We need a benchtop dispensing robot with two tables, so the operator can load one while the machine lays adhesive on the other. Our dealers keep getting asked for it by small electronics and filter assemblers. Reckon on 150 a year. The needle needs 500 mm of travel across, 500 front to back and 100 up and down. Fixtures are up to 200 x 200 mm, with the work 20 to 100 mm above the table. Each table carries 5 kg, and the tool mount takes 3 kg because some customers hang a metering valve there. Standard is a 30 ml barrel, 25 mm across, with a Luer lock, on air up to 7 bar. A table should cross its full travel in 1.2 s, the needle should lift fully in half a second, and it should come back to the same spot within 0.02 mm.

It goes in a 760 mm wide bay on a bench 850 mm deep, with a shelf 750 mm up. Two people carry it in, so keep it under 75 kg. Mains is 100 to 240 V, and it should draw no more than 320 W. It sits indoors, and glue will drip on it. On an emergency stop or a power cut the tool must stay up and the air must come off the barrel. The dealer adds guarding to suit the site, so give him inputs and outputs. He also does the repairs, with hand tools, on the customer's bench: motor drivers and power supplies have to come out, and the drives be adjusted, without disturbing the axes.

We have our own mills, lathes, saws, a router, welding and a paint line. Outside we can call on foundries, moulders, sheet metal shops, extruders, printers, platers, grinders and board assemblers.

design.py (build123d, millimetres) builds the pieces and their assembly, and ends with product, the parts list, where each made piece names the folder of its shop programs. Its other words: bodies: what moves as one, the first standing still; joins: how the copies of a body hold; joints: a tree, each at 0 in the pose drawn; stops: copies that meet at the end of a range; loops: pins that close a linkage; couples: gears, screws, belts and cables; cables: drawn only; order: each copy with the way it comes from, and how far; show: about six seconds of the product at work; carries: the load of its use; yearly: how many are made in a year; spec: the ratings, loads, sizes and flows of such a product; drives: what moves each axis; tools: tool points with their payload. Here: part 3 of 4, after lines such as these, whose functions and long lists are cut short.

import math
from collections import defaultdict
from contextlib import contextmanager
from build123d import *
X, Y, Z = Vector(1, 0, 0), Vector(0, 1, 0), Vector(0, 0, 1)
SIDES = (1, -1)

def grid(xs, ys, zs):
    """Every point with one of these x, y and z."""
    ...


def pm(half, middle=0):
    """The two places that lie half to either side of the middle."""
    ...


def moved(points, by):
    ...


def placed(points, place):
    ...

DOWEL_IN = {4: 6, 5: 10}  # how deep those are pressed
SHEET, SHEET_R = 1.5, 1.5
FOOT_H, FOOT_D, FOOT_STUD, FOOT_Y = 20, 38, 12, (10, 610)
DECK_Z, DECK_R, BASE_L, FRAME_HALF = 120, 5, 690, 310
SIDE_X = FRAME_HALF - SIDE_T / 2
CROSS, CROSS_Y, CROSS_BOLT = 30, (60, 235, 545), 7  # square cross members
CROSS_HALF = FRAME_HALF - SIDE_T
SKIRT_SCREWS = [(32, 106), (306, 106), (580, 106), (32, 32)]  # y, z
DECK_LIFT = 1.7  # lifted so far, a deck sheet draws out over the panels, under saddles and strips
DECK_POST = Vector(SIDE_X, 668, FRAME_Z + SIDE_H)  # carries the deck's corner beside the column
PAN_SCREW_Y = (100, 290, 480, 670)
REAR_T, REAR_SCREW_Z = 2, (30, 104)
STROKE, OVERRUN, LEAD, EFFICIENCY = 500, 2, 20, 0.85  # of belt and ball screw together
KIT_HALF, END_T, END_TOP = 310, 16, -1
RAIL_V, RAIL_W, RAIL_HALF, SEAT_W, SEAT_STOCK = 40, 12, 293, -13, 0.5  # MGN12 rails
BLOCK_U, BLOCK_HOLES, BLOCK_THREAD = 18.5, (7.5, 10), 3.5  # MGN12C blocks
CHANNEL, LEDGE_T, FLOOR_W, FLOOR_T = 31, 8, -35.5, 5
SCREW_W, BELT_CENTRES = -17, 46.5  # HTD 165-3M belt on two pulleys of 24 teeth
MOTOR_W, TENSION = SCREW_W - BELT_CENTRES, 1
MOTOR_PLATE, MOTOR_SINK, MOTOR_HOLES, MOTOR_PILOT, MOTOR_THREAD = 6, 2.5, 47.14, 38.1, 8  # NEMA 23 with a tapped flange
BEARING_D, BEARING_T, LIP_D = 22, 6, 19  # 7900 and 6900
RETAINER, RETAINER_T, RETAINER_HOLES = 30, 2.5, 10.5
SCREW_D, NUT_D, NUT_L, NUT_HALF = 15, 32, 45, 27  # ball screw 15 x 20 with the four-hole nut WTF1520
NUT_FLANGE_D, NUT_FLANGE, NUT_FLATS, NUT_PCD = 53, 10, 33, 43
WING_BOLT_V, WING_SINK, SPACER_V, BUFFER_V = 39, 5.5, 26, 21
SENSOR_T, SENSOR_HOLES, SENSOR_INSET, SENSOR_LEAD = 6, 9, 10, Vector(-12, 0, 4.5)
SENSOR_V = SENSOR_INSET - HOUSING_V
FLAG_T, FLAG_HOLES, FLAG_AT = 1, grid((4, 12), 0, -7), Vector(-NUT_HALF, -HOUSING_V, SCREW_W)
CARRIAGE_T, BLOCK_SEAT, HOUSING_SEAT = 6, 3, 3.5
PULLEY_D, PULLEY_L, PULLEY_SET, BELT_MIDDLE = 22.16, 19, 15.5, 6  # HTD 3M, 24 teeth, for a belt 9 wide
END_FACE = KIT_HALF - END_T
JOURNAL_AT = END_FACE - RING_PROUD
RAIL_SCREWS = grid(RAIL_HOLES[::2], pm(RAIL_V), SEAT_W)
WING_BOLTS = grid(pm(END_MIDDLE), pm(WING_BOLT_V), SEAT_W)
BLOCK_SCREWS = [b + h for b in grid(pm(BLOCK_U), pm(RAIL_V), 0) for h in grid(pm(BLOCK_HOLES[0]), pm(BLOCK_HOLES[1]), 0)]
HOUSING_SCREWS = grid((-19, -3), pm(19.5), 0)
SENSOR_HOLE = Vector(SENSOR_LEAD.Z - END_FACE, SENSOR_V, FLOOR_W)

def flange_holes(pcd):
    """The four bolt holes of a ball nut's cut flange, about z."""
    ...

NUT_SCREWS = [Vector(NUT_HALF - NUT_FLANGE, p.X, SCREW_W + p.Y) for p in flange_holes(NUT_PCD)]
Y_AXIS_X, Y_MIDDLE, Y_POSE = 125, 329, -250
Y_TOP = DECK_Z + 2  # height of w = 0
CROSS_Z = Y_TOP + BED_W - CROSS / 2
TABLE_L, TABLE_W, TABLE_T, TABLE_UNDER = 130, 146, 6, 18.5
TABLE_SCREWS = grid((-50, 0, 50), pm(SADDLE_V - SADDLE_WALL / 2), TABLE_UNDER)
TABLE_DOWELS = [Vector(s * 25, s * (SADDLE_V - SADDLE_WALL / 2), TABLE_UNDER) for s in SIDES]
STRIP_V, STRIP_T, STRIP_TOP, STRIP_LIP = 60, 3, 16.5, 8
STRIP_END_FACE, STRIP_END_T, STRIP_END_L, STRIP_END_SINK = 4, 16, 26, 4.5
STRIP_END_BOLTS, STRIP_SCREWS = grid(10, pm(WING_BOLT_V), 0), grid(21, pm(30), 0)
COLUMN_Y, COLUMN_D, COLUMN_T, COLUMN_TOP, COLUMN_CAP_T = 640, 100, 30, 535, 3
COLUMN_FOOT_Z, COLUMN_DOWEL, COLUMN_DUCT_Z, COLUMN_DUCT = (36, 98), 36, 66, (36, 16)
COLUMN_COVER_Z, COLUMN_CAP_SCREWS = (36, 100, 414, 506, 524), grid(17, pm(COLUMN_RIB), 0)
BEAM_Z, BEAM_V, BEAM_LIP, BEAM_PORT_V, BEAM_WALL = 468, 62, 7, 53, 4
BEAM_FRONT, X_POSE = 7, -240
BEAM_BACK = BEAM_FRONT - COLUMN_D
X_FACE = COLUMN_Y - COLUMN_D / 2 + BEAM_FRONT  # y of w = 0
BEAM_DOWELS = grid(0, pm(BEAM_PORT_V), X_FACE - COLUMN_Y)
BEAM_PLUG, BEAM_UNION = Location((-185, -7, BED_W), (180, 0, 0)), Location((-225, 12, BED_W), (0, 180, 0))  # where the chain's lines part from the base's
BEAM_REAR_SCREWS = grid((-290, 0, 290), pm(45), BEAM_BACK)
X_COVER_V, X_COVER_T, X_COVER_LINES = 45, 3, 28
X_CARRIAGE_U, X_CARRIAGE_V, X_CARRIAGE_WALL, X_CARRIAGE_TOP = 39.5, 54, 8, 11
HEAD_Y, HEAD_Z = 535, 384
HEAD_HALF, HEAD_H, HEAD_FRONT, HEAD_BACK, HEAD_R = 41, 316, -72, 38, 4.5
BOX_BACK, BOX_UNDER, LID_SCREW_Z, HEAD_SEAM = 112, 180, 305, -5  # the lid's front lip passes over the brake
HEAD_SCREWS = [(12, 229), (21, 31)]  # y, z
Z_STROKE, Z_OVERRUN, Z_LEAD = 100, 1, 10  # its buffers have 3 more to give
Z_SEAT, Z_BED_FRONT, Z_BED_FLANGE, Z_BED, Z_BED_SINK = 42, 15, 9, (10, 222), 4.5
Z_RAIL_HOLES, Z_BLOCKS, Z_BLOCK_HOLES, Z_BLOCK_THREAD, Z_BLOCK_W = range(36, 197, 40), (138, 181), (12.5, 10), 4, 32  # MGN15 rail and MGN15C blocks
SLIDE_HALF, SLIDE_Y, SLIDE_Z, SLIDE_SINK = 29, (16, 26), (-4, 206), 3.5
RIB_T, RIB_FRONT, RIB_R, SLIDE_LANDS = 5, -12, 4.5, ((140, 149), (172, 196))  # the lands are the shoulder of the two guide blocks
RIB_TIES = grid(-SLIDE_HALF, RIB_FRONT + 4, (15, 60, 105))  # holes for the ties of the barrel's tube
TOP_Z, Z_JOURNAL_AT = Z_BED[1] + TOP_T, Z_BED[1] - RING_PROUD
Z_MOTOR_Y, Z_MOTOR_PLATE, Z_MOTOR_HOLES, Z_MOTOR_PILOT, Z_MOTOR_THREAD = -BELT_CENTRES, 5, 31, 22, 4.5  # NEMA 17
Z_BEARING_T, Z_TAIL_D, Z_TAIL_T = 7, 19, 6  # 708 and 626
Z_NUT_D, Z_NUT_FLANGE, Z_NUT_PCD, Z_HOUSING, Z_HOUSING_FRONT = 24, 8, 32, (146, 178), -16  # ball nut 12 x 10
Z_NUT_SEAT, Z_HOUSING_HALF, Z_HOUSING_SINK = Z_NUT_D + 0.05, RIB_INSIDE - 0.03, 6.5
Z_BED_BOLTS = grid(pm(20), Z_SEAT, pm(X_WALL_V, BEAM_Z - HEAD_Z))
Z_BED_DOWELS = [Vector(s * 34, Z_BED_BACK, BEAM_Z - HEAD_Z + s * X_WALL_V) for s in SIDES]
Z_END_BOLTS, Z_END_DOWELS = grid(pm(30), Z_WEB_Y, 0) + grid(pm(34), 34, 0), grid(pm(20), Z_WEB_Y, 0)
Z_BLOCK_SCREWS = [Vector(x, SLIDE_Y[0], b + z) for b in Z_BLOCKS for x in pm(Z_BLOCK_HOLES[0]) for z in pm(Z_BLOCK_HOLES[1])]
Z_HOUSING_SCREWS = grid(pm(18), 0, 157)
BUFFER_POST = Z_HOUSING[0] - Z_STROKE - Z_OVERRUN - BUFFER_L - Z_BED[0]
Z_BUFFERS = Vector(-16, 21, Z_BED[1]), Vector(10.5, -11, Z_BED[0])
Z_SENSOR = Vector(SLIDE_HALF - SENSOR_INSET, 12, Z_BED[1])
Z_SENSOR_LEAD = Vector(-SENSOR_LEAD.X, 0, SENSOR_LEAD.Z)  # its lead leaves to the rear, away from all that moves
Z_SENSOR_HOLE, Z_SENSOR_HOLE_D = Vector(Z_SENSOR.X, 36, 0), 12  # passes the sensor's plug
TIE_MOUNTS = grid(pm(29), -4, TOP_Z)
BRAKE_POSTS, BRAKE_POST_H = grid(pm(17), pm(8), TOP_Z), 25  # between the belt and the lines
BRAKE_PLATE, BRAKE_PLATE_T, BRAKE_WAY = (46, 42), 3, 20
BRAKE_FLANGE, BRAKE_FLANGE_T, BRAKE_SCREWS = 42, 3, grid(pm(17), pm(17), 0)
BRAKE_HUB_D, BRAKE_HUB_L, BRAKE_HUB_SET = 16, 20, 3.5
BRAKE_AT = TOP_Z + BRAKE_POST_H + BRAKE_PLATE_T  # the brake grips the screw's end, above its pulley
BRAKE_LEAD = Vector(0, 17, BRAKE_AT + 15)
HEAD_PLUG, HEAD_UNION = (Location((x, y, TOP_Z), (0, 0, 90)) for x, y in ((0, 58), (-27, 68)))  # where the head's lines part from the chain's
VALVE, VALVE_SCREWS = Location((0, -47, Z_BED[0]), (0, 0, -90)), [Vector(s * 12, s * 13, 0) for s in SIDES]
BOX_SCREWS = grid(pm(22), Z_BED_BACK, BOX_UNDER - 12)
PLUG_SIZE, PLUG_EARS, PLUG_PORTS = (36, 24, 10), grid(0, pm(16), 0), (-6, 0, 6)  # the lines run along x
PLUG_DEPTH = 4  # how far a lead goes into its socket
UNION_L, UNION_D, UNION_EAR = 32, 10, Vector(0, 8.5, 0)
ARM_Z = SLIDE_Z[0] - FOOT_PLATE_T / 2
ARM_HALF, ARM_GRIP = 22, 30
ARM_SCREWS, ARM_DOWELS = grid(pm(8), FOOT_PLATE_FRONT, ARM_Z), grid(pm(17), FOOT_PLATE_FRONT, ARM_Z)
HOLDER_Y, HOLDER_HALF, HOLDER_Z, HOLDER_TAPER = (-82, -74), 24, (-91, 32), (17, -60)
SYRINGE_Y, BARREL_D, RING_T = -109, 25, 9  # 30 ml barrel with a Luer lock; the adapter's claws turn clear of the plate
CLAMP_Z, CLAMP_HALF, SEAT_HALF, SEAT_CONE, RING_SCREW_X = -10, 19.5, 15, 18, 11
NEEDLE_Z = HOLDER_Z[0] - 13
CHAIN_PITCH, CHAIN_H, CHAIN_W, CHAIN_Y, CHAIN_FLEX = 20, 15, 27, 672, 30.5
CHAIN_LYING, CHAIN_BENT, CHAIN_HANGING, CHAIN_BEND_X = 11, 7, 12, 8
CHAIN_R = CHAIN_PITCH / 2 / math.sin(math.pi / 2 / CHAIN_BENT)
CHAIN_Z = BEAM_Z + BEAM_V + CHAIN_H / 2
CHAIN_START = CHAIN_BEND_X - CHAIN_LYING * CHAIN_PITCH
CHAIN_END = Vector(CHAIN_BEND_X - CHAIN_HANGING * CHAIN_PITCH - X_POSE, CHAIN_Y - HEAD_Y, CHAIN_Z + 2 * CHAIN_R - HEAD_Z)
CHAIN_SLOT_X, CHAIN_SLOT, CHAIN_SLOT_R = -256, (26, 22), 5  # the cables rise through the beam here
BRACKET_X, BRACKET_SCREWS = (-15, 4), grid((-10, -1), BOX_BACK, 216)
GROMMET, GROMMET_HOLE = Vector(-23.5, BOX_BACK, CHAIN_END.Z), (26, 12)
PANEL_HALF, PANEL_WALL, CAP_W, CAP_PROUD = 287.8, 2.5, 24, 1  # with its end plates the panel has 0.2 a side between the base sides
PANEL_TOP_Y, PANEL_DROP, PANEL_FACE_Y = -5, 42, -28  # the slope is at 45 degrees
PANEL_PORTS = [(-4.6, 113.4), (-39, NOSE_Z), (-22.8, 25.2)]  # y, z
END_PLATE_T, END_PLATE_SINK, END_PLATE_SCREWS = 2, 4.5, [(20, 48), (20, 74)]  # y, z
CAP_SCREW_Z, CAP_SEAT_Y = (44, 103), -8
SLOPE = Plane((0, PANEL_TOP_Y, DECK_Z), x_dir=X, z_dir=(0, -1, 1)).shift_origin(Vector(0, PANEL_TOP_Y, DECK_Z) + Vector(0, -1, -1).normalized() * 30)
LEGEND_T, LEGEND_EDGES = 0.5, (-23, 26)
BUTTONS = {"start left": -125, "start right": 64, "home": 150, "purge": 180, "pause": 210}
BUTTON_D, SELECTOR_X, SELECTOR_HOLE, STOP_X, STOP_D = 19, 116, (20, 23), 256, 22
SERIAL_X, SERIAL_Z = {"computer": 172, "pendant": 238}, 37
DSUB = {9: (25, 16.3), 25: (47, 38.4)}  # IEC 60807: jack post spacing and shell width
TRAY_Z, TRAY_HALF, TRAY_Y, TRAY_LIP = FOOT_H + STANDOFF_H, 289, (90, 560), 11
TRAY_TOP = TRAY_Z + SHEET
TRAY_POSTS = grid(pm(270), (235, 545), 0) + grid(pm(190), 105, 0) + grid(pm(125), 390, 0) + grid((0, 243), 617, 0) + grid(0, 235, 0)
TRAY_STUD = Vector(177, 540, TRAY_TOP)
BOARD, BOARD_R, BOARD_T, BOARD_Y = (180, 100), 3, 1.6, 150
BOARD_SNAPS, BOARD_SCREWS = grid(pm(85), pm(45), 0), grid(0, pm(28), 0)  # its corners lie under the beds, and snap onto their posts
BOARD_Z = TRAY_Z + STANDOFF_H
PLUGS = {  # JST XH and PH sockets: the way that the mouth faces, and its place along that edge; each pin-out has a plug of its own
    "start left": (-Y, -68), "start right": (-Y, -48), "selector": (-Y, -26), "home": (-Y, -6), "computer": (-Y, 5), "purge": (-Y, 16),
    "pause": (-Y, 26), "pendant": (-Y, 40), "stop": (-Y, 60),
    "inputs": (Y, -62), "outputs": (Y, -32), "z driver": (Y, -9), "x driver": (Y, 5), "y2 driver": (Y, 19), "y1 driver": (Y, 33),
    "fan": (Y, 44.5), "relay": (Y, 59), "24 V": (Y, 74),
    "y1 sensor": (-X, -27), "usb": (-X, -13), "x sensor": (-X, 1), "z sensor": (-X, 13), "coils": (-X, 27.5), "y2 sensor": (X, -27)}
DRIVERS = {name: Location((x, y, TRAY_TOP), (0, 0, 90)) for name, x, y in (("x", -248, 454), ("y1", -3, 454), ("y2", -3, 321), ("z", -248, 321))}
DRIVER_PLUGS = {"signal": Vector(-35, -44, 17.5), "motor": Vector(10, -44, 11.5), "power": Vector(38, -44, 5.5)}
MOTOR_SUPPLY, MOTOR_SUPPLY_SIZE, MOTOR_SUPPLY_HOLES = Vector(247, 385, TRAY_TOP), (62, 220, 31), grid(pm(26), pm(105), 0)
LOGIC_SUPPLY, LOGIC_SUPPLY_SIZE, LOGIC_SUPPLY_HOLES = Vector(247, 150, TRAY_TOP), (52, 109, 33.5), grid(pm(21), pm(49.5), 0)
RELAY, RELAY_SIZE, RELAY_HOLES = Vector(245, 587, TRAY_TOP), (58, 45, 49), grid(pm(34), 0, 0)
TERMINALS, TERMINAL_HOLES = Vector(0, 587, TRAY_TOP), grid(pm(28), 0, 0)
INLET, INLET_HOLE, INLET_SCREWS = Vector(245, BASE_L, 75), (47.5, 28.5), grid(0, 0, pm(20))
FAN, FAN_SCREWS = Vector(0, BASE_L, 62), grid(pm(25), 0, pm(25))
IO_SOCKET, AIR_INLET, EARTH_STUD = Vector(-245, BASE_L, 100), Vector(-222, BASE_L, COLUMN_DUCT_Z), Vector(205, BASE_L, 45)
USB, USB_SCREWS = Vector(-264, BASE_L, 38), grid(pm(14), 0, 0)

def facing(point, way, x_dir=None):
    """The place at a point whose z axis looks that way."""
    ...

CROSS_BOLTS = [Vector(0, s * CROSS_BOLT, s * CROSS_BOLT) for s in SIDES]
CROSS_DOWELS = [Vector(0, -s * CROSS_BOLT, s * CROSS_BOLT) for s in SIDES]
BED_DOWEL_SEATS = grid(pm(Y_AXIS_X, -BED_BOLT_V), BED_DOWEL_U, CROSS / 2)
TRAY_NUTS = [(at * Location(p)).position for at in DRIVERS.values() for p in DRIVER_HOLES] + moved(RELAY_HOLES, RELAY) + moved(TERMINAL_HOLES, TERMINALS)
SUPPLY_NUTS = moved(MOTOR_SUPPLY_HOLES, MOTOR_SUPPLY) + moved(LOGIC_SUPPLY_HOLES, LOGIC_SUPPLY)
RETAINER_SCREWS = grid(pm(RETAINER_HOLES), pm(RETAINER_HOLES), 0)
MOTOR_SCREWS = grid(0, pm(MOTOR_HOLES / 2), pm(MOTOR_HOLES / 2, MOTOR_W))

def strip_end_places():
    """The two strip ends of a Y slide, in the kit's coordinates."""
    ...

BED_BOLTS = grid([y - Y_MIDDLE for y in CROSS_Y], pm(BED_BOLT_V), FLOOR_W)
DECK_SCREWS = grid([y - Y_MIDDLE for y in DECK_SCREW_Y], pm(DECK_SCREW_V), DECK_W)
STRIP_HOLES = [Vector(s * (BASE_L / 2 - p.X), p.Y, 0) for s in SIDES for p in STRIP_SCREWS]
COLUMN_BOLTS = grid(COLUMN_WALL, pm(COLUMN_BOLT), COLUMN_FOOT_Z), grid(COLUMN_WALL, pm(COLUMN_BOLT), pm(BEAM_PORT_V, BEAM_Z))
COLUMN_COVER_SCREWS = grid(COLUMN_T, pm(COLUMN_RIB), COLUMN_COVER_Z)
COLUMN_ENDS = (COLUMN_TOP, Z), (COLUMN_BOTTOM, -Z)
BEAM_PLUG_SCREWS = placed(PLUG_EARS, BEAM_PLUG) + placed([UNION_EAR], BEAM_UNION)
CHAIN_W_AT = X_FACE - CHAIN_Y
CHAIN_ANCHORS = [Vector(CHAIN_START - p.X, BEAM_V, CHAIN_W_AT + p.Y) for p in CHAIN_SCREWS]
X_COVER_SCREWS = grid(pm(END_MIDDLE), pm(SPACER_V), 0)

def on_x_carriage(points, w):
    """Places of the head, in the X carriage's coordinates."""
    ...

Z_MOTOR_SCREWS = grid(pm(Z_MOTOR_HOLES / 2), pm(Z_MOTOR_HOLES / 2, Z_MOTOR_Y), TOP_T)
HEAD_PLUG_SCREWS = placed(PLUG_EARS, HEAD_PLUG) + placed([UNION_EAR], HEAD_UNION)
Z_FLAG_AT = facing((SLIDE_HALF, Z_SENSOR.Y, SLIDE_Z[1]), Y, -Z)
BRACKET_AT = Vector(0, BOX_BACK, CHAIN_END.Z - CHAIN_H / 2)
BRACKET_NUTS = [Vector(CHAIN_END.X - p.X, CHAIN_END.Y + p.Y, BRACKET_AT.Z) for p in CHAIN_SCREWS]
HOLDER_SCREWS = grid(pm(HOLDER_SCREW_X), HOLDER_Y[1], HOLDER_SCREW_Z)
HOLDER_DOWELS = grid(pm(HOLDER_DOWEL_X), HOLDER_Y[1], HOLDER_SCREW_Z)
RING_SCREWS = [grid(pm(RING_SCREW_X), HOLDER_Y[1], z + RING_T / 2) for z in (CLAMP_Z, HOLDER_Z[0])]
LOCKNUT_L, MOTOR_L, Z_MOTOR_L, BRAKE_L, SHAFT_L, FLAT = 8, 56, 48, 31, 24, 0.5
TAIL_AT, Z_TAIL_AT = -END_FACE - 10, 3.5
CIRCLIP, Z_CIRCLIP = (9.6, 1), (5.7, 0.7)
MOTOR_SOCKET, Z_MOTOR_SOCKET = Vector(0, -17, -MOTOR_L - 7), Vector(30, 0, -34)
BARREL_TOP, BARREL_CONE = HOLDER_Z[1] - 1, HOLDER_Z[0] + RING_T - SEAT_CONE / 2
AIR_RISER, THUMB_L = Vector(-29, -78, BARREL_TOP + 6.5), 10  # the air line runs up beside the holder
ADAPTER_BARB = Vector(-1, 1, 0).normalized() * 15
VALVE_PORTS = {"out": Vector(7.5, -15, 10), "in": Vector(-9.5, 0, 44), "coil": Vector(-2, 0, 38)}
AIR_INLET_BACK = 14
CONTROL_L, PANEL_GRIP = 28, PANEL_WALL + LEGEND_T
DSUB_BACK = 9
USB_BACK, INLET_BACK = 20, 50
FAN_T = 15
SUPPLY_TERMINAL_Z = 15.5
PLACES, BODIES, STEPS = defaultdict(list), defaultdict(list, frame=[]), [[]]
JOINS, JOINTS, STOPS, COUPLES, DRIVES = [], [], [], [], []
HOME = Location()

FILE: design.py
class Bench:
    """A frame of coordinates in which copies are placed, and the body that they move with."""

    def __init__(self, frame=HOME, body="frame"):
        self.frame, self.body = frame, body

    def at(self, place=HOME, body=None):
        return Bench(self.frame * Location(place), body or self.body)

    def point(self, p):
        return [round(v, 3) for v in (self.frame * Location(Vector(p))).position]

    def way(self, direction):
        return [round(v, 4) + 0 for v in (self.frame * Location(Vector(direction))).position - self.frame.position]

    def lay(self, piece, *places):
        """Places copies, and gives their names."""
        first = len(PLACES[piece])
        PLACES[piece] += [self.frame * Location(place) for place in places or [HOME]]
        names = [f"{piece}-{k + 1}" for k in range(first, len(PLACES[piece]))]
        BODIES[self.body] += names
        return names

    def step(self, names, way, travel):
        STEPS[-1].append({"put": names, "from": self.way(way), "travel": travel})
        return names

    def put(self, piece, place, way, travel):
        """One copy, which comes from that way."""
        return self.step(self.lay(piece, place), way, travel)[0]

    def insert(self, piece, points, way, travel=None):
        """Screws, nuts and pins whose z looks that way, from which they come."""
        return self.step(self.lay(piece, *[facing(p, way) for p in points]), way, travel or int(piece.rpartition("x")[2]) + 2)

    def press(self, piece, points, way, host, travel=12, back=False):
        """Dowels and clinch parts, pressed into their host; standoffs and studs go in from the back."""
        names = self.step(self.lay(piece, *[facing(p, way) for p in points]), -way if back else way, travel)
        JOINS.extend([name, host, "press"] for name in names)
        return names

    def dowel(self, piece, points, face, host):
        """Dowels pressed into the face that looks that way."""
        return self.press(piece, moved(points, -face * DOWEL_IN[int(piece.split()[1][0])]), face, host)

    @contextmanager
    def aside(self, name, way, travel):
        """What is put in meanwhile is built aside, and then goes in as one."""
        STEPS.append([])
        yield
        steps = STEPS.pop()
        STEPS[-1].append({"group": name, "steps": steps})
        self.step(["@" + name], way, travel)

    def joint(self, name, kind, moves, at, axis, **more):
        JOINTS.append({"name": name, "type": kind, "on": self.body, "moves": moves, "at": self.point(at), "axis": self.way(axis), **more})


def fit_bearing(shaft, housing, size, z, way, travel):
    """Both rings of a bearing, at z on the shaft's bench."""
    rings = shaft.lay(f"{size} inner ring", Z * z) + shaft.at(body=housing).lay(f"{size} outer ring", Z * z)
    return shaft.step(rings, way, travel)


def fit_pulley(shaft, d, z, way, travel=PULLEY_L + 8):
    """A pulley whose hub looks that way, with a set screw on each flat."""
    pulley = shaft.put(f"Pulley {d}", facing(Z * z, way, X if way == Z else Y), Z, travel)
    for side in X, Y:
        shaft.insert("Set screw M3x5", [Z * z + way * PULLEY_SET + side * (d / 2 - FLAT + 5)], side)
    return pulley


def fit_drive(name, bench, shaft, rotor, units, pulleys, belt_place, lead, torques, speed, **more):
    """Lays the belt, and lists how motor, belt and screw drive the axis; the torques are those that the stepper pulls at full and at low speed."""
    belt = bench.lay("Belt", belt_place)
    STEPS[-1].append({"put": belt, "in_place": "wound"})  # an endless belt: it goes on with the motor's pulley, and the motor is drawn back
    for part in shaft, rotor:
        part.at(body=bench.body).joint(part.body, "hinge", part.body, Vector(), Z)
    COUPLES.append({"follows": shaft.body, "drive": name, "ratio": -360 / lead, "between": units["screw"], "unit": True})
    COUPLES.append({"follows": rotor.body, "drive": shaft.body, "between": pulleys[::-1], "belt": belt[0]})
    at_speed, at_rest = (round(torque * 2 * math.pi * EFFICIENCY * 1000 / lead) for torque in torques)
    DRIVES.append({"joint": name, "by": units["motor"], "rated": at_speed, "peak": at_rest, "speed": speed, **more})


def fit_sensor(bench, place, way):
    bench.put("Home sensor", place, way, 14)
    bench.at(place).insert("Button screw M3x10", grid(pm(SENSOR_HOLES), 0, SENSOR_T), Z)


def fit_flag(bench, place):
    bench.at(place).put("Flag", HOME, -Y, 12)
    bench.at(place).insert("Button screw M3x5", moved(FLAG_HOLES, -Y * FLAG_T), -Y)


def fit_slide(name, kit, bed, pose):
    """Guides and screw drive of X, Y1 or Y2. Gives the carriage's bench."""
    moving = kit.at(X * pose, name)
    shaft = kit.at(facing(Z * SCREW_W, X, Y), f"{name} screw")
    rotor = kit.at(MOTOR_AT, f"{name} rotor")
    JOINS.append([kit.put("Sensor grommet", SENSOR_HOLE, Z, 8), bed, "snap"])
    for v in pm(RAIL_V):
        kit.put("Rail", (0, v, SEAT_W), Z, 30)
    kit.insert("Cap screw M3x10", moved(RAIL_SCREWS, Z * 3.5), Z)
    for u in BLOCK_U, -BLOCK_U:
        kit.step(moving.lay("Guide block", *grid(u, pm(RAIL_V), 0)), -X, BLOCK_U + u + pose + RAIL_HALF + 10)
    with kit.aside(f"{name} screw unit", Z, 110):
        units = {"screw": kit.step(shaft.lay("Ball screw") + moving.lay("Ball nut", facing((NUT_HALF - NUT_FLANGE, 0, SCREW_W), X, Y)), Z, 40)}
        housing = moving.put("Nut housing", HOME, -X, KIT_HALF + pose + NUT_HALF)
        moving.insert("Cap screw M5x20", moved(NUT_SCREWS, X * NUT_FLANGE), X)
        fit_flag(moving, FLAG_AT)
        with kit.aside(f"{name} drive end", X, 60):
            kit.put("Drive block", X * END_FACE, Z, 20)
            for k in 1, 0:
                fit_bearing(shaft, kit.body, "7900", JOURNAL_AT + k * BEARING_T, -Z, 16)
            retainer = kit.at(facing((JOURNAL_AT, 0, SCREW_W), -X, Y))
            retainer.put("Bearing retainer", HOME, Z, 10)
            retainer.insert("Button screw M3x8", moved(RETAINER_SCREWS, Z * RETAINER_T), Z)
            far = kit.insert("Buffer", [Vector(END_FACE, BUFFER_V, SCREW_W)], -X, 10)
        shaft.put("Locknut M10", Z * (JOURNAL_AT + 2 * BEARING_T), Z, 30)
        pulley_at = JOURNAL_AT + 2 * BEARING_T + LOCKNUT_L + 0.5
        pulleys = [fit_pulley(shaft, 8, pulley_at, Z)]
        with kit.aside(f"{name} motor", -X, 30):
            units["motor"] = kit.step(rotor.at(body=kit.body).lay("Motor") + rotor.lay("Rotor"), Z, 10)
            pulleys += [fit_pulley(rotor, 8, pulley_at + 2 * BELT_MIDDLE - KIT_HALF + MOTOR_PLATE, -Z)]
        kit.insert("Button screw M4x10", moved(MOTOR_SCREWS, X * (KIT_HALF - MOTOR_SINK)), X)
        fit_drive(name, kit, shaft, rotor, units, pulleys, facing((pulley_at + BELT_MIDDLE, 0, SCREW_W), X, -Z), LEAD, (0.35, 0.85), 600)
        with kit.aside(f"{name} tail end", -X, 20):
            kit.put("Tail block", -X * END_FACE, Z, 20)
            near = kit.insert("Buffer", [Vector(-END_FACE, BUFFER_V, SCREW_W)], X, 10)
            fit_sensor(kit, SENSOR_AT, X)
        fit_bearing(shaft, kit.body, "6900", TAIL_AT, -Z, 14)
        JOINS.append([shaft.put("Circlip 10", Z * (TAIL_AT - CIRCLIP[1]), -Z, 8), units["screw"][0], "snap"])
    kit.insert("Cap screw M5x16", moved(WING_BOLTS, Z * (END_TOP - WING_SINK - SEAT_W)), Z)
    reach = STROKE // 2 + OVERRUN
    kit.joint(name, "slide", name, X * pose, X, range=[-reach - pose, reach - pose])
    STOPS.append({"joint": name, "at": -reach - pose, "between": [housing, near[0]]})
    STOPS.append({"joint": name, "at": reach - pose, "between": [units["screw"][1], far[0]]})
    return moving


def fit_carriage(moving, piece, dowels):
    """Its dowels are pressed in on the bench, so that the guide blocks don't take the force."""
    with moving.aside(f"{moving.body} carriage", Z, 25):
        moving.press("Dowel 4x10", dowels, Z, moving.put(piece, HOME, Z, 25))
    moving.insert("Cap screw M3x6", moved(BLOCK_SCREWS, Z * BLOCK_SEAT), Z)
    moving.insert("Button screw M4x12", moved(HOUSING_SCREWS, Z * HOUSING_SEAT), Z)


def fit_dsub(bench, ways, wall):
    bench.step(bench.lay(f"D-sub {ways} shell") + bench.lay(f"D-sub {ways} insert"), -Z, 12)
    bench.insert("Jack post", grid(pm(DSUB[ways][0] / 2), 0, wall), Z, 8)


SENSOR_AT, Z_SENSOR_AT = facing((-END_FACE, SENSOR_V, SCREW_W), X, Z), facing(Z_SENSOR, -Z, Y)
MOTOR_AT, Z_MOTOR_AT = facing((KIT_HALF - MOTOR_PLATE, 0, MOTOR_W), X, Y), Vector(0, Z_MOTOR_Y, TOP_Z - Z_MOTOR_PLATE)
base = Bench()
y_kits = {name: base.at(Location((x, Y_MIDDLE, Y_TOP), (0, 0, 90))) for name, x in zip(("y1", "y2"), pm(Y_AXIS_X))}
x_kit = base.at(facing((0, X_FACE, BEAM_Z), -Y, X))
head = base.at(Vector(X_POSE, HEAD_Y, HEAD_Z), "x")
tool = head.at(body="z")
columns = {s: base.at(Location((s * FRAME_HALF, COLUMN_Y, 0), (0, 0, 90 - 90 * s))) for s in SIDES}
legend = base.at(SLOPE.location).at(Z * LEGEND_T)


def fit_frame():
    base.put("Base side right", X * SIDE_X, Z, 20)
    for y in CROSS_Y:
        cross = base.at(Vector(0, y, CROSS_Z))
        with cross.aside(f"cross member at {y}", -X, 20):
            member = cross.put("Cross member", HOME, Z, 20)
            for s in SIDES:
                cross.dowel("Dowel 5x16", moved(CROSS_DOWELS, X * s * CROSS_HALF), X * s, member)
            if y in CROSS_Y[::2]:
                cross.dowel("Dowel 5x16", BED_DOWEL_SEATS, Z, member)
    base.put("Base side left", -X * SIDE_X, -X, 20)
    for s, side in (1, "Base side right-1"), (-1, "Base side left-1"):
        base.insert("Cap screw M6x25", [p + (s * (FRAME_HALF - 7), y, CROSS_Z) for y in CROSS_Y for p in CROSS_BOLTS], X * s)
        columns[s].press("Dowel 5x16", grid(-9, pm(COLUMN_DOWEL), COLUMN_DUCT_Z), X, side)


def fit_beds():
    carriages = {}
    for name, kit in y_kits.items():
        bed = kit.put("Y bed", HOME, Z, 45)
        kit.insert("Cap screw M6x16", BED_BOLTS, Z)
        carriages[name] = fit_slide(name, kit, bed, Y_POSE)
    return carriages


def fit_plugs(bench, plug_at, union_at, screws, way):
    """The plug and the air union at one end of the chain."""
    bench.put("Chain plug", plug_at, way, 12)
    bench.put("Air union", union_at, way, 12)
    bench.insert("Button screw M3x8", moved(screws, way * 3), way)


def fit_column(s):
    columns[s].put("Column", HOME, X, 40)
    columns[s].insert("Cap screw M6x20", COLUMN_BOLTS[0], X)


def fit_bridge():
    fit_column(1)
    with base.aside("beam", -X, 30):
        beam = x_kit.put("Beam", HOME, Z, 20)
        for v, way in (BEAM_V, Y), (CHANNEL, -Y):
            JOINS.append([x_kit.put("Beam grommet", facing((CHAIN_SLOT_X, v, CHAIN_W_AT), way, X), way, 8), beam, "snap"])
        for s in SIDES:
            x_kit.dowel("Dowel 5x16", moved(BEAM_DOWELS, X * s * KIT_HALF), X * s, beam)
        fit_plugs(x_kit, BEAM_PLUG, BEAM_UNION, BEAM_PLUG_SCREWS, -Z)
        moving = fit_slide("x", x_kit, beam, X_POSE)
        fit_carriage(moving, "X carriage", on_x_carriage(Z_BED_DOWELS, X_CARRIAGE_TOP - 5.5))
        x_kit.insert("Cover spacer", moved(X_COVER_SCREWS, Z * END_TOP), Z, 12)
        x_kit.put("Beam front cover", Z * BEAM_FRONT, Z, 12)
        x_kit.insert("Button screw M4x16", moved(X_COVER_SCREWS, Z * (BEAM_FRONT + X_COVER_T)), Z)
    columns[1].insert("Cap screw M6x20", COLUMN_BOLTS[1], X)
    fit_column(-1)
    columns[-1].insert("Cap screw M6x20", COLUMN_BOLTS[1], X)


def fit_z_drive(shaft):
    """Screw and nut come in with the top plate; motor, belt and brake follow. Gives the nut's housing and the upper buffer."""
    rotor, pulley_at = head.at(Z_MOTOR_AT, "z rotor"), Z_JOURNAL_AT + 2 * Z_BEARING_T + LOCKNUT_L + 0.5
    with head.aside("z screw unit", Z, 230):
        units = {"screw": head.step(shaft.lay("Z ball screw") + tool.lay("Z ball nut", Z * Z_HOUSING[1]), -Y, 30)}
        housing = tool.put("Z nut housing", Z * Z_HOUSING[0], -Z, Z_HOUSING[1] + 5)
        tool.insert("Cap screw M4x16", moved(flange_holes(Z_NUT_PCD), Z * (Z_HOUSING[1] + Z_NUT_FLANGE)), Z)
        with head.aside("z top plate", Z, 90):
            head.put("Z top plate", Z * Z_BED[1], Z, 20)
            for k in 1, 0:
                fit_bearing(shaft, "x", "708", Z_JOURNAL_AT + k * Z_BEARING_T, -Z, 18)
            retainer = head.at(facing(Z * Z_JOURNAL_AT, -Z, X))
            retainer.put("Bearing retainer", HOME, Z, 10)
            retainer.insert("Button screw M3x8", moved(RETAINER_SCREWS, Z * RETAINER_T), Z)
            upper = head.insert("Buffer", Z_BUFFERS[:1], -Z, 10)
            fit_sensor(head, Z_SENSOR_AT, -Z)
        shaft.put("Locknut M8", Z * (Z_JOURNAL_AT + 2 * Z_BEARING_T), Z, 52)
        pulleys = [fit_pulley(shaft, 6, pulley_at, Z, 45)]
        fit_bearing(shaft, "x", "626", Z_TAIL_AT, -Z, 12)
        JOINS.append([shaft.put("Circlip 6", Z * (Z_TAIL_AT - Z_CIRCLIP[1]), -Z, 4), units["screw"][0], "snap"])
    head.insert("Button screw M4x25", moved(Z_END_BOLTS, Z * TOP_Z), Z)
    tool.insert("Cap screw M4x35", moved(Z_HOUSING_SCREWS, Y * (Z_HOUSING_FRONT + Z_HOUSING_SINK)), -Y)
    units["motor"] = head.step(rotor.at(body="x").lay("Z motor") + rotor.lay("Z rotor"), -Z, 40)
    head.insert("Button screw M3x8", moved(Z_MOTOR_SCREWS, Z * Z_BED[1]), Z)
    pulleys += [fit_pulley(rotor, 5, pulley_at + 2 * BELT_MIDDLE - TOP_Z + Z_MOTOR_PLATE, -Z)]
    fit_drive("z", head, shaft, rotor, units, pulleys, facing(Z * (pulley_at + BELT_MIDDLE), Z, -Y), Z_LEAD, (0.18, 0.39), 300, brake=True)
    hub_at = pulley_at + PULLEY_L + 0.5
    shaft.put("Brake hub", Z * hub_at, Z, BRAKE_HUB_L + 5)
    for side in X, Y:
        shaft.insert("Set screw M3x5", [Z * (hub_at + BRAKE_HUB_SET) + side * (3 - FLAT + 5)], side)
    head.insert("Brake post", BRAKE_POSTS, Z, 10)
    head.put("Brake plate", Z * (BRAKE_AT - BRAKE_PLATE_T), Z, 25)
    head.insert("Flat screw M3x8", moved(BRAKE_POSTS, Z * (BRAKE_AT - TOP_Z)), Z)
    head.put("Z brake", Z * BRAKE_AT, Z, 25)
    head.insert("Button screw M3x6", moved(BRAKE_SCREWS, Z * (BRAKE_AT + BRAKE_FLANGE_T)), Z)
    return housing, upper[0]

def fit_z_axis():
    """The head is built and tried on the bench, and goes onto its carriage as one unit."""
    with head.aside("head", -Y, 15):
        bed = head.put("Z bed", HOME, -Y, 12)
        for z, way in zip(Z_BED, (-Z, Z)):
            head.dowel("Dowel 4x10", moved(Z_END_DOWELS, Z * z), way, bed)
        head.put("Z rail", facing(Y * Z_SEAT, -Y, Z), -Y, 30)
        head.insert("Cap screw M3x10", grid(0, Z_SEAT - 5.5, Z_RAIL_HOLES), -Y)
        for z in Z_BLOCKS:
            tool.put("Z guide block", facing((0, SLIDE_Y[1], z), -Y, Z), Z, Z_BED[1] - z + 25)
        with head.aside("z bottom plate", -Z, 55):
            head.put("Z bottom plate", HOME, Z, 15)
            head.insert("Buffer post", Z_BUFFERS[1:], Z, 10)
            lower = head.insert("Buffer", [Z_BUFFERS[1] + Z * BUFFER_POST], Z, 10)[0]
            head.put("Valve", VALVE, Z, 10)
            head.at(VALVE).insert("Cap screw M3x10", moved(VALVE_SCREWS, Z * 3), Z)
        head.insert("Button screw M4x20", Z_END_BOLTS, -Z)
        with tool.aside("z slide", -Z, SLIDE_Z[1] + 5):
            slide = tool.put("Z slide", HOME, -Y, 15)
            tool.dowel("Dowel 4x10", ARM_DOWELS, -Y, slide)
        tool.insert("Cap screw M3x10", moved(Z_BLOCK_SCREWS, Y * SLIDE_SINK), -Y)
        housing, upper = fit_z_drive(head.at(body="z screw"))
        fit_flag(tool, Z_FLAG_AT)
        head.step(head.lay("Tie mount", *TIE_MOUNTS), Z, 10)
        head.insert("Button screw M3x8", moved(TIE_MOUNTS, Z * 3), Z)
        fit_plugs(head, HEAD_PLUG, HEAD_UNION, HEAD_PLUG_SCREWS, Z)
    head.insert("Cap screw M4x12", moved(Z_BED_BOLTS, Y * Z_BED_SINK), -Y, 80)
    head.joint("z", "slide", "z", Vector(0, SLIDE_Y[1], sum(Z_BLOCKS) / 2), Z, range=[-Z_STROKE - Z_OVERRUN, Z_OVERRUN])
    STOPS.append({"joint": "z", "at": Z_OVERRUN, "between": [slide, upper]})
    STOPS.append({"joint": "z", "at": -Z_STROKE - Z_OVERRUN, "between": [housing, lower]})


def fit_earth_lug(place):
    """Each earth wire has its own lug, toothed washer and nut."""
    lug = base.at(place)
    lug.put("Earth lug", HOME, Z, 12)
    lug.insert("Toothed washer", [Z * 0.8], Z, 12)
    lug.insert("Nut M4", [Z * 1.3], Z, 12)


EARTH_LUGS = {"inlet": facing(EARTH_STUD, -Y, X), "bond": facing(EARTH_STUD - Y * 4.5, -Y, Z), "tray": Location(TRAY_STUD)}


def fit_pan():
    """Pan, tray and feet go on while the frame is still bare and light."""
    with base.aside("pan and tray", -Z, 70):
        pan = base.put("Bottom pan", Z * FOOT_H, Z, 10)
        base.press("Standoff M4", moved(TRAY_POSTS, Z * FOOT_H), Z, pan, back=True)
        with base.aside("tray", Z, 12):
            tray = base.put("Tray", Z * TRAY_Z, Z, 15)
            base.press("Clinch nut M4", moved(TRAY_NUTS, -Z * SHEET), -Z, tray, 5)
            base.press("Clinch nut M3", moved(SUPPLY_NUTS, -Z * SHEET), -Z, tray, 5)
            base.press("Standoff M3", moved(BOARD_SCREWS, Vector(0, BOARD_Y, TRAY_Z)), Z, tray, back=True)
            posts = base.press("Snap post", moved(BOARD_SNAPS, Vector(0, BOARD_Y, TRAY_Z)), Z, tray, 14, back=True)
            base.press("Earth stud", [TRAY_STUD - Z * SHEET], Z, tray, 14, back=True)
            fit_earth_lug(EARTH_LUGS["tray"])
            board = base.put("Controller board", Vector(0, BOARD_Y, BOARD_Z), Z, 35)
            JOINS.extend([board, post, "snap"] for post in posts)
        base.insert("Button screw M4x8", moved(TRAY_POSTS, Z * TRAY_TOP), Z)
    base.insert("Button screw M4x10", grid(pm(SIDE_X), PAN_SCREW_Y, FOOT_H), -Z)
    base.step(base.lay("Foot", *grid(pm(SIDE_X), FOOT_Y, FOOT_H)), -Z, 15)


def fit_electrics():
    """The units go in from above, past the beds, as they do in service."""
    lift = DECK_Z - TRAY_Z
    base.insert("Button screw M3x6", moved(BOARD_SCREWS, Vector(0, BOARD_Y, BOARD_Z + BOARD_T)), Z, lift)
    base.put("Motor supply", MOTOR_SUPPLY, Z, lift)
    base.put("Logic supply", LOGIC_SUPPLY, Z, lift)
    base.insert("Button screw M3x8", moved(SUPPLY_NUTS, Z * 3), Z, lift)
    base.step(base.lay("Stepper driver", *DRIVERS.values()), Z, lift)
    base.put("Relay", RELAY, Z, lift)
    base.put("Terminal block", TERMINALS, Z, lift)
    base.insert("Button screw M4x8", moved(TRAY_NUTS, Z * 3), Z, lift)
    with base.aside("rear panel", Y, 55):
        outside = Y * REAR_T
        panel = base.put("Rear panel", Y * BASE_L, Y, 10)
        base.press("Clinch nut M3", moved(INLET_SCREWS, INLET), -Y, panel, 5)
        base.press("Earth stud", [EARTH_STUD + outside], -Y, panel, 14, back=True)
        fit_earth_lug(EARTH_LUGS["inlet"])
        fit_earth_lug(EARTH_LUGS["bond"])
        base.put("Mains inlet", facing(INLET + outside, Y, -X), Y, 55)
        base.insert("Button screw M3x8", moved(INLET_SCREWS, INLET + outside + Y * 3), Y)
        base.put("Fan", facing(FAN, Y, -X), -Y, 10)
        base.insert("Button screw M4x25", moved(FAN_SCREWS, FAN + outside), Y)
        base.insert("Lock nut M4", moved(FAN_SCREWS, FAN - Y * FAN_T), -Y, 10)
        fit_dsub(base.at(facing(IO_SOCKET, Y, -X)), 25, REAR_T)
        base.put("USB socket", facing(USB, Y, -X), -Y, 10)
        base.insert("Button screw M3x8", moved(USB_SCREWS, USB + outside), Y)
        base.insert("Air inlet", [AIR_INLET + outside], Y, 16)
        base.insert("Nut M12", [AIR_INLET], -Y, 14)
    base.insert("Button screw M4x10", grid(pm(SIDE_X), BASE_L + REAR_T, REAR_SCREW_Z), Y)


def fit_front():
    with base.aside("front panel", -Y, 45):
        panel = base.put("Front panel", HOME, -Y, 10)
        JOINS.append([legend.put("Legend strip", -Z * LEGEND_T, Z, 10), panel, "glue"])
        legend.insert("Button", grid(list(BUTTONS.values()), 0, 0), Z, 30)
        legend.insert("Nut M19", grid(list(BUTTONS.values()), 0, -PANEL_GRIP), -Z, 28)
        JOINS.append([legend.put("Program selector", X * SELECTOR_X, Z, 30), panel, "snap"])
        legend.put("Stop legend", X * STOP_X, Z, 10)
        legend.step(legend.lay("Stop switch", X * STOP_X) + legend.lay("Stop mushroom", X * STOP_X), Z, 32)
        legend.insert("Nut M22", [Vector(STOP_X, 0, -PANEL_GRIP)], -Z, 28)
        for x in SERIAL_X.values():
            fit_dsub(base.at(facing((x, PANEL_FACE_Y + PANEL_WALL, SERIAL_Z), -Y, X)), 9, PANEL_WALL)
        for s in SIDES:
            with base.aside(f"end plate {s:+}", X * s, 10):
                plate = base.put("Panel end plate", X * min(s * PANEL_HALF, s * (PANEL_HALF + END_PLATE_T)), X * s, 10)
                base.press("Clinch nut M4", [Vector(s * PANEL_HALF, y, z) for y, z in END_PLATE_SCREWS], -X * s, plate, 5)
            base.insert("Button screw M4x12", [Vector(s * (PANEL_HALF + END_PLATE_T), y, z) for y, z in PANEL_PORTS], X * s)
    for s in SIDES:
        base.insert("Cap screw M4x20", [Vector(s * (FRAME_HALF - END_PLATE_SINK), y, z) for y, z in END_PLATE_SCREWS], X * s)


def chain_pins(x):
    """(x, z) of the rolling part's pins, when the head has moved by x: they lie on two straights and a half circle, which opens a little at the stroke's end."""
    end, bend, r = CHAIN_END.X + X_POSE + x, CHAIN_BEND_X + x / 2, CHAIN_R

    def along(s):
        turn = min(max(s / r, 0), math.pi)
        return bend + min(s, 0) + r * math.sin(turn) - max(s - math.pi * r, 0), CHAIN_Z + r * (1 - math.cos(turn))

    for _ in range(20):
        s = CHAIN_BEND_X - bend
        pins = [along(s)]
        for _ in range(CHAIN_BENT + CHAIN_HANGING):
            s += CHAIN_PITCH
            for _ in range(4):
                s += CHAIN_PITCH - math.dist(pins[-1], along(s))
            pins.append(along(s))
        bend += (end - pins[-1][0]) / 2
        r += CHAIN_R - (pins[-1][1] - CHAIN_Z) / 2
    return pins


def chain_slopes(x):
    pins = chain_pins(x)
    return [math.degrees(math.atan2(round(b[1] - a[1], 6) + 0, b[0] - a[0])) for a, b in zip(pins, pins[1:])]


def chain_folds(x):
    """The angle at each pin of the rolling part."""
    slopes = chain_slopes(x)
    return [b - a for a, b in zip([0, *slopes], slopes)]


# The first links are hinged like the rest, but stay lying on the beam; they are listed with the frame
links = [base.at(Vector(CHAIN_START + k * CHAIN_PITCH, CHAIN_Y, CHAIN_Z)) for k in range(CHAIN_LYING)]
links += [base.at(Location((x, CHAIN_Y, z), (0, -slope, 0)), f"link {k + 1}") for k, ((x, z), slope) in enumerate(zip(chain_pins(0), chain_slopes(0)))]


def fit_head_box_and_chain():
    with head.aside("head box", Y, 190):
        box = head.put("Head box", HOME, Y, 10)
        head.press("Clinch nut M3", moved(BRACKET_SCREWS, -Y * SHEET), -Y, box, 5)
        head.press("Clinch nut M3", [Vector(0, HEAD_FRONT + 2 * SHEET, LID_SCREW_Z)], Y, box, 5)
        JOINS.append([head.put("Grommet", facing(GROMMET, Y, X), Y, 6), box, "snap"])
        with head.aside("chain bracket", Y, 10):
            bracket = head.put("Chain bracket", BRACKET_AT, Y, 10)
            head.press("Clinch nut M3", moved(BRACKET_NUTS, -Z * SHEET), -Z, bracket, 5)
        head.insert("Button screw M3x6", moved(BRACKET_SCREWS, Y * SHEET), Y)
    head.insert("Button screw M4x8", moved(BOX_SCREWS, Y * SHEET), Y)
    links[0].put("Chain fixed end", HOME, Y, 40)
    x_kit.insert("Flat screw M3x6", moved(CHAIN_ANCHORS, Y * 2.5), Y, 25)
    head.put("Chain moving end", CHAIN_END, Z, 20)
    head.insert("Flat screw M3x6", moved(BRACKET_NUTS, Z * 2.5), Z, 25)
    STEPS[-1].extend({"put": link.lay("Chain link"), "in_place": "opened"} for link in links)  # each link's cheeks spring over the last one's pins
    for before, link, fold in zip(links[CHAIN_LYING - 1:], links[CHAIN_LYING:], chain_folds(0)):
        link.at(body=before.body).joint(link.body, "hinge", link.body, Vector(), -Y, range=[round(-fold - 0.01, 2), round(CHAIN_FLEX - fold, 2)], limp=True)


def fit_covers(carriages):
    with head.aside("head cover", -Y, 190):
        JOINS.append([head.put("Head cover", HOME, -Y, 10), head.put("Head cheek", HOME, Y, 10), "weld"])
    for s in SIDES:
        head.insert("Button screw M3x6", [Vector(s * HEAD_HALF, y, z) for y, z in HEAD_SCREWS], X * s)
    head.insert("Button screw M3x6", [Vector(0, HEAD_FRONT, LID_SCREW_Z)], -Y)
    x_kit.put("Beam rear cover", Z * BEAM_BACK, -Z, 10)
    x_kit.insert("Button screw M3x6", moved(BEAM_REAR_SCREWS, -Z * SHEET), -Z)
    for column in columns.values():
        column.put("Column cover", X * COLUMN_T, X, 10)
        column.put("Column top cover", X * COLUMN_T, X, 10)
        column.insert("Button screw M3x6", moved(COLUMN_COVER_SCREWS, X * SHEET), X)
        for z, way in COLUMN_ENDS:
            column.put("Column cap", facing(Z * z, way, X), way, 10)
            column.insert("Flat screw M3x8", moved(COLUMN_CAP_SCREWS, Z * z + way * COLUMN_CAP_T), way)
    for name, kit in y_kits.items():
        fit_carriage(carriages[name], "Saddle", moved(TABLE_DOWELS, -Z * 6.7))
        for place in strip_end_places():
            kit.put("Strip end", place, Z, 35)
            kit.at(place).insert("Cap screw M4x30", moved(STRIP_END_BOLTS, Z * (STRIP_TOP - STRIP_T - STRIP_END_SINK)), Z, 40)
        strip = kit.at(Vector(BASE_L / 2 - Y_MIDDLE, 0, STRIP_TOP))
        strip.put("Cover strip", HOME, Z, 20)
        strip.insert("Flat screw M3x8", STRIP_HOLES, Z)


def fit_deck(carriages):
    """The sheets slide in under saddles and strips, and so come off without disturbing the slides."""
    up, forward = [0, 0, DECK_LIFT], [0, -COLUMN_D - 5, 0]
    base.insert("Deck post", grid(pm(DECK_POST.X), DECK_POST.Y, DECK_POST.Z), Z, 110)
    for piece, *path in ("Deck left", forward, [-150, 0, 0]), ("Deck middle", [0, BASE_L + 15, 0]), ("Deck right", forward, [150, 0, 0]):
        STEPS[-1].append({"put": base.lay(piece, Z * DECK_Z), "path": [up, *path]})
    base.insert("Deck screw M3x6", grid(pm(DECK_POST.X), DECK_POST.Y, DECK_Z), Z)
    for s, cap in (1, "Corner cap right"), (-1, "Corner cap left"):
        base.insert("Deck screw M3x6", [Vector(s * (FRAME_HALF + SHEET), y, z) for y, z in SKIRT_SCREWS], X * s)
        base.put(cap, X * s * PANEL_HALF, -Y, 50)
        base.insert("Cap screw M4x16", grid(s * SIDE_X, CAP_SEAT_Y, CAP_SCREW_Z), -Y)
    for name, kit in y_kits.items():
        kit.insert("Deck screw M3x6", moved(DECK_SCREWS, Z * SHEET), Z)
        carriages[name].put("Table", Z * TABLE_UNDER, Z, 10)
        carriages[name].insert("Flat screw M4x12", moved(TABLE_SCREWS, Z * TABLE_T), Z)


def fit_tool():
    syringe = tool.at(Y * SYRINGE_Y)
    with tool.aside("tool arm", -Y, 55):
        tool.dowel("Dowel 4x10", HOLDER_DOWELS, -Y, tool.put("Tool arm", HOME, -Y, 10))
    tool.insert("Cap screw M4x40", moved(ARM_SCREWS, -Y * ARM_GRIP), -Y)
    with tool.aside("holder", -Y, 20):
        tool.put("Holder plate", HOME, -Y, 10)
        syringe.put("Barrel clamp", Z * CLAMP_Z, -Y, 10)
        syringe.put("Barrel seat", Z * HOLDER_Z[0], -Y, 10)
        tool.insert("Flat screw M3x12", sum(RING_SCREWS, []), Y)
    tool.insert("Cap screw M4x16", moved(HOLDER_SCREWS, Y * (HOLDER_Y[0] - HOLDER_Y[1])), -Y)
    with tool.aside("syringe", Z, 140):
        barrel = syringe.put("Barrel", HOME, Z, 10)
        for piece, z, way, travel in ("Piston", BARREL_TOP - 35, Z, 48), ("Needle", NEEDLE_Z, -Z, 10), ("Barrel adapter", BARREL_TOP, Z, 12):
            JOINS.append([syringe.put(piece, Z * z, way, travel), barrel, "press"])
        STEPS[-1][-1]["turn"] = {"at": syringe.point(Z * BARREL_TOP), "axis": syringe.way(Z), "angle": 90}
    syringe.insert("Thumb screw", [Vector(-BARREL_D / 2 - THUMB_L, 0, CLAMP_Z + RING_T / 2)], -X, 10)


fit_frame()
fit_pan()
tables = fit_beds()
fit_bridge()
fit_z_axis()
fit_electrics()
fit_front()
fit_head_box_and_chain()
fit_covers(tables)
fit_deck(tables)
fit_tool()


def copies(piece, shape):
    return [place * shape for place in PLACES[piece]]


# ================================================================ cables and air lines
# Ties hold them to the tray's slots, the chain's tines, the top plate's mounts and the slide's rib, and a braided sleeve guards them in the column;
# ties and sleeve are left off

BEND = 3.2  # radius of a bend over the cable's diameter
LOW_Z, PLUG_Z, HIGH_Z, OVER_Z = 35, 41, 47, 89  # three layers under the cross members, and one over them
PAST_MEMBERS, OVER_MOUNTS = CROSS_Y[-1] + CROSS / 2 + 8, TOP_Z + 7.5
INNER_RISER, OUTER_RISER = -FRAME_HALF - 18, -FRAME_HALF - 25
HEAD_LINES = {  # diameter; lane in the base; y in the column's duct; riser; x and z of its turn in the beam; y in the chain; x in the head's grommet
    "z motor": (5, -179, 633, OUTER_RISER, (-135, 493), 666.5, -19), "coils": (4, -163, 648, INNER_RISER, (-152, 461), 671.2, -23.7),
    "z sensor": (3, -168, 643, INNER_RISER, (-152, 455), 674.9, -27.4), "air": (4, AIR_INLET.X, 654, OUTER_RISER, (-195, 480), 679, -31.1)}
PORTS = dict(zip(("z motor", "coils", "z sensor"), PLUG_PORTS))


def rounded(bench, d, *corners):
    """Points and directions of a cable that runs from corner to corner."""
    path = [Vector(c) for c in corners]
    ways = [(b - a).normalized() for a, b in zip(path, path[1:])]
    points = [(path[0], ways[0])]
    for corner, before, after in zip(path[1:], ways, ways[1:]):
        reach = max(BEND * d * math.tan(math.radians(before.get_angle(after) / 2)), d)
        points += [(corner - before * reach, before), (corner + after * reach, after)]
    return [[bench.body, bench.point(p), bench.way(way)] for p, way in points + [(path[-1], ways[-1])]]


def cable(d, colour, *corners):
    return {"d": d, "finish": f"{colour} rubber", "through": rounded(base, d, *corners)}


def plug(name):
    way, along = PLUGS[name]
    edge = Vector(along, BOARD_Y + way.Y * BOARD[1] / 2, PLUG_Z) if way.Y else Vector(way.X * BOARD[0] / 2, BOARD_Y + along, PLUG_Z)
    return edge - way * PLUG_DEPTH


def driver_plug(axis, name):
    return (DRIVERS[axis] * Location(DRIVER_PLUGS[name])).position


def motor_socket(kit):
    return Vector(kit.at(MOTOR_AT).point(MOTOR_SOCKET))


def panel_cables():
    lanes = {"start left": (4, 50), "start right": (4, 50), "selector": (5, 55), "home": (4, 60), "computer": (4, 65),
             "purge": (4, 70), "pause": (4, 75), "pendant": (4, 80), "stop": (4, 85)}
    for name, (d, lane) in lanes.items():
        if name in SERIAL_X:
            start = [Vector(SERIAL_X[name], PANEL_FACE_Y + PANEL_WALL + DSUB_BACK, SERIAL_Z)]
        else:
            back = Vector(legend.point(({**BUTTONS, "selector": SELECTOR_X, "stop": STOP_X}[name], 0, -CONTROL_L)))
            start = [back, back + (Y - Z) * (back.Z - PLUG_Z)]
        yield cable(d, "grey", *start, (start[0].X, lane, PLUG_Z), (plug(name).X, lane, PLUG_Z), plug(name))


def driver_cables():
    for axis, across, lane in ("z", 232, -140), ("x", 240, -133), ("y2", 240, 60), ("y1", 232, 67):
        start, signal = plug(f"{axis} driver"), driver_plug(axis, "signal")
        yield cable(4, "grey", start, start + Y * 12, (start.X, across, HIGH_Z), (lane, across, HIGH_Z), (lane, signal.Y, HIGH_Z), signal)
    for axis, x, across, lane in ("x", -18, 552, -150), ("z", -6, 545, -143), ("y1", 6, 545, 60), ("y2", 18, 552, 67):
        power = driver_plug(axis, "power")
        yield cable(5, "red", (x, TERMINALS.Y - 12, LOW_Z), (x, across, LOW_Z), (lane, across, LOW_Z), (lane, power.Y, LOW_Z), power)


def table_cables():
    for axis, kit in y_kits.items():
        start, socket, lead, end = driver_plug(axis, "motor"), motor_socket(kit), Vector(kit.at(SENSOR_AT).point(SENSOR_LEAD)), plug(f"{axis} sensor")
        way = [(76, start.Y, PLUG_Z), (76, 528, PLUG_Z), (socket.X, 528, socket.Z)] if socket.X < 0 else [(socket.X, start.Y, PLUG_Z)]
        yield cable(5, "black", start, *way, socket)
        yield cable(3, "black", lead, (lead.X, lead.Y, HIGH_Z), (lead.X, TRAY_Y[0], HIGH_Z), (lead.X, end.Y, PLUG_Z), end)


def to_duct(start, lane, y):
    """From a plug along a lane on the left of the base, and up to the height of the column's duct."""
    return start, (lane, start.Y, PLUG_Z), (lane, PAST_MEMBERS, PLUG_Z), (lane, PAST_MEMBERS + 30, COLUMN_DUCT_Z), (lane, y, COLUMN_DUCT_Z)


def beam_cables():
    socket, lead = motor_socket(x_kit), Vector(x_kit.at(SENSOR_AT).point(SENSOR_LEAD))
    yield cable(5, "black", *to_duct(driver_plug("x", "motor"), -186, 627), (INNER_RISER, 627, COLUMN_DUCT_Z), (INNER_RISER, 627, BEAM_Z - 15),
                (INNER_RISER, 656, BEAM_Z + 5.5), (-100, 660, BEAM_Z + 5.5), socket - X * 90, socket)
    yield cable(3, "black", *to_duct(plug("x sensor"), -173, 639), (INNER_RISER, 639, COLUMN_DUCT_Z), (INNER_RISER, 650, lead.Z), (lead.X, 650, lead.Z), lead)


def port(name, plug_at, union_at, side):
    """Where a line ends in a plug or a union: side 1 is that of the plug's +x."""
    if name == "air":
        return placed([Vector(side * (UNION_L / 2 - PLUG_DEPTH), 0, UNION_D / 2)], union_at)[0]
    return placed([Vector(side * (PLUG_SIZE[0] / 2 - PLUG_DEPTH), PORTS[name], PLUG_SIZE[2] / 2)], plug_at)[0]


def head_line(name, colour, start):
    """Up the left column to the plug in the beam; and from there, as a spare part of its own, through the chain to the plug in the head."""
    d, base_lane, duct, riser, (turn, back), lane, x = HEAD_LINES[name]
    left, right = sorted((Vector(x_kit.point(port(name, BEAM_PLUG, BEAM_UNION, s))) for s in SIDES), key=lambda p: p.X)
    in_base = (start, (start.X, duct, start.Z)) if name == "air" else to_duct(start, base_lane, duct)
    yield cable(d, colour, *in_base, (riser, duct, COLUMN_DUCT_Z), (riser, left.Y + 2, left.Z), (CHAIN_SLOT_X, left.Y, left.Z), left)
    end = port(name, HEAD_PLUG, HEAD_UNION, 1)
    through = rounded(base, d, right, (turn, right.Y, right.Z), (turn, lane, back), (CHAIN_SLOT_X, lane, back), (CHAIN_SLOT_X, lane, CHAIN_Z), (CHAIN_START - 13, lane, CHAIN_Z))
    through += [[link.body, link.point((CHAIN_PITCH / 2, lane - CHAIN_Y, 0)), link.way(X)] for link in links[CHAIN_LYING - 1:]]
    through += rounded(head, d, (CHAIN_END.X - 6, lane - HEAD_Y, CHAIN_END.Z), (x, lane - HEAD_Y, CHAIN_END.Z), (x, BOX_BACK - 18 + 2 * d, CHAIN_END.Z), end + Y * 11, end)
    yield {"d": d, "finish": f"{colour} rubber", "through": through}


def head_cables():
    yield from head_line("z motor", "black", driver_plug("z", "motor"))
    yield from head_line("coils", "black", plug("coils"))
    yield from head_line("z sensor", "black", plug("z sensor"))
    yield from head_line("air", "blue", AIR_INLET + Y * (REAR_T - AIR_INLET_BACK))
    ends = {name: port(name, HEAD_PLUG, HEAD_UNION, -1) for name in HEAD_LINES}
    ends["brake"], ends["coils"] = [ends["coils"] + Z * s * 1.35 for s in SIDES]  # two thin leads share this port
    valve = dict(zip(VALVE_PORTS, placed(VALVE_PORTS.values(), VALVE)))
    lead, socket, hole = placed([Z_SENSOR_LEAD], Z_SENSOR_AT)[0], Z_MOTOR_AT + Z_MOTOR_SOCKET, Z_SENSOR_HOLE
    for name, d, colour, *way in (
            ("z motor", 5, "black", ends["z motor"] - Y * 11, (socket.X, 9, OVER_MOUNTS), (socket.X, socket.Y, OVER_MOUNTS), socket),
            ("z sensor", 3, "black", ends["z sensor"] - Y * 14, ends["z sensor"] + (0, -14, 20), hole + Z * (ends["z sensor"].Z + 20), hole + Z * lead.Z, lead),
            ("brake", 2.5, "black", *grid(0, 27, (ends["brake"].Z, BRAKE_LEAD.Z)), BRAKE_LEAD),
            ("coils", 2.5, "black", ends["coils"] - Y * 10, (-27, 7, OVER_MOUNTS), *grid(-27, -64, (OVER_MOUNTS, 140)), valve["coil"] + Z * 45, valve["coil"]),
            ("air", 4, "blue", ends["air"] - Y * 20, (-31, 7, OVER_MOUNTS), *grid(-31, -57, (OVER_MOUNTS, 140)), valve["in"] + Z * 40, valve["in"])):
        yield {"d": d, "finish": f"{colour} rubber", "through": rounded(head, d, ends[name], *way)}
    on_rib = Vector(RIB_T / 2 - SLIDE_HALF, RIB_FRONT - 2.1, ARM_Z)  # tied along the rib, it passes the bottom plate untouched
    # Left of the valve the tube rises, and turns down to the rib's top tie in a free half circle of R20. This rolls down by half of the stroke, which the rising leg pays out.
    foot = valve["out"] - X * 13
    rise, tie = (Vector(p.X, p.Y, RIB_TIES[-1].Z) for p in (foot, on_rib))
    across = tie - rise
    crown = [head.body, head.point(rise + (across + Z * across.length) / 2), head.way(across.normalized())]
    yield {"d": 4, "finish": "clear", "through": [*rounded(head, 4, valve["out"], foot, rise), crown, *rounded(
        tool, 4, tie, on_rib, (AIR_RISER.X, AIR_RISER.Y, ARM_Z), AIR_RISER, Vector(0, SYRINGE_Y, AIR_RISER.Z) + ADAPTER_BARB)]}


def supply_cables():
    inlet, lug, bond, tray = INLET + Y * (REAR_T - INLET_BACK), *(placed([Vector(0, 16, 2.4)], place)[0] for place in EARTH_LUGS.values())
    (motor_out, motor_in), (logic_out, logic_in), (relay_out, relay_in) = (
        moved(grid(0, pm(size[1] / 2), SUPPLY_TERMINAL_Z), at) for at, size in ((MOTOR_SUPPLY, MOTOR_SUPPLY_SIZE), (LOGIC_SUPPLY, LOGIC_SUPPLY_SIZE), (RELAY, RELAY_SIZE)))
    z, coil, relay = motor_in.Z, RELAY + (-RELAY_SIZE[0] / 2, 12, 32), plug("relay")
    yield cable(6, "black", inlet - X * 6, (inlet.X - 6, relay_in.Y, inlet.Z - 3))
    yield cable(6, "black", (motor_in.X, relay_out.Y, z), motor_in)
    yield cable(6, "black", inlet + X * 17, inlet + (17, -10, 0), (284, 614, 70), (284, PAST_MEMBERS + 2, z), (284, CROSS_Y[1], z), (logic_in.X, CROSS_Y[1], z), logic_in)
    yield cable(3, "green", inlet - X * 17, inlet - (17, 20, 0), (lug.X, inlet.Y - 20, inlet.Z), (lug.X, lug.Y, inlet.Z), lug)
    yield cable(3, "green", bond, (tray.X, bond.Y, bond.Z), (tray.X, tray.Y + 50, bond.Z), tray + Y * 20, tray)
    yield cable(6, "red", motor_out, motor_out - Y * 21, (182, motor_out.Y - 21, HIGH_Z), (182, 515, HIGH_Z), (85, 515, HIGH_Z), (85, TERMINALS.Y, PLUG_Z), (23, TERMINALS.Y, PLUG_Z))
    yield cable(4, "red", logic_out, logic_out - Y * 15, (150, logic_out.Y - 15, z), (150, 214, z), plug("24 V") + Y * 18, plug("24 V"))
    yield cable(4, "grey", relay + X * 2, relay + (2, 30, 0), (190, relay.Y + 30, PLUG_Z), (190, PAST_MEMBERS, PLUG_Z), (190, coil.Y, coil.Z), coil)
    yield cable(3, "red", relay - X * 5, relay + (-5, 66, 0), (54, 290, OVER_Z), (54, PAST_MEMBERS, OVER_Z), (18, TERMINALS.Y + 5, OVER_Z), (18, TERMINALS.Y + 5, TRAY_TOP + 18))
    yield cable(4, "grey", plug("fan"), plug("fan") + Y * 66, (49, 290, OVER_Z), (49, 620, OVER_Z), (16, 655, OVER_Z), (16, BASE_L - FAN_T, OVER_Z))
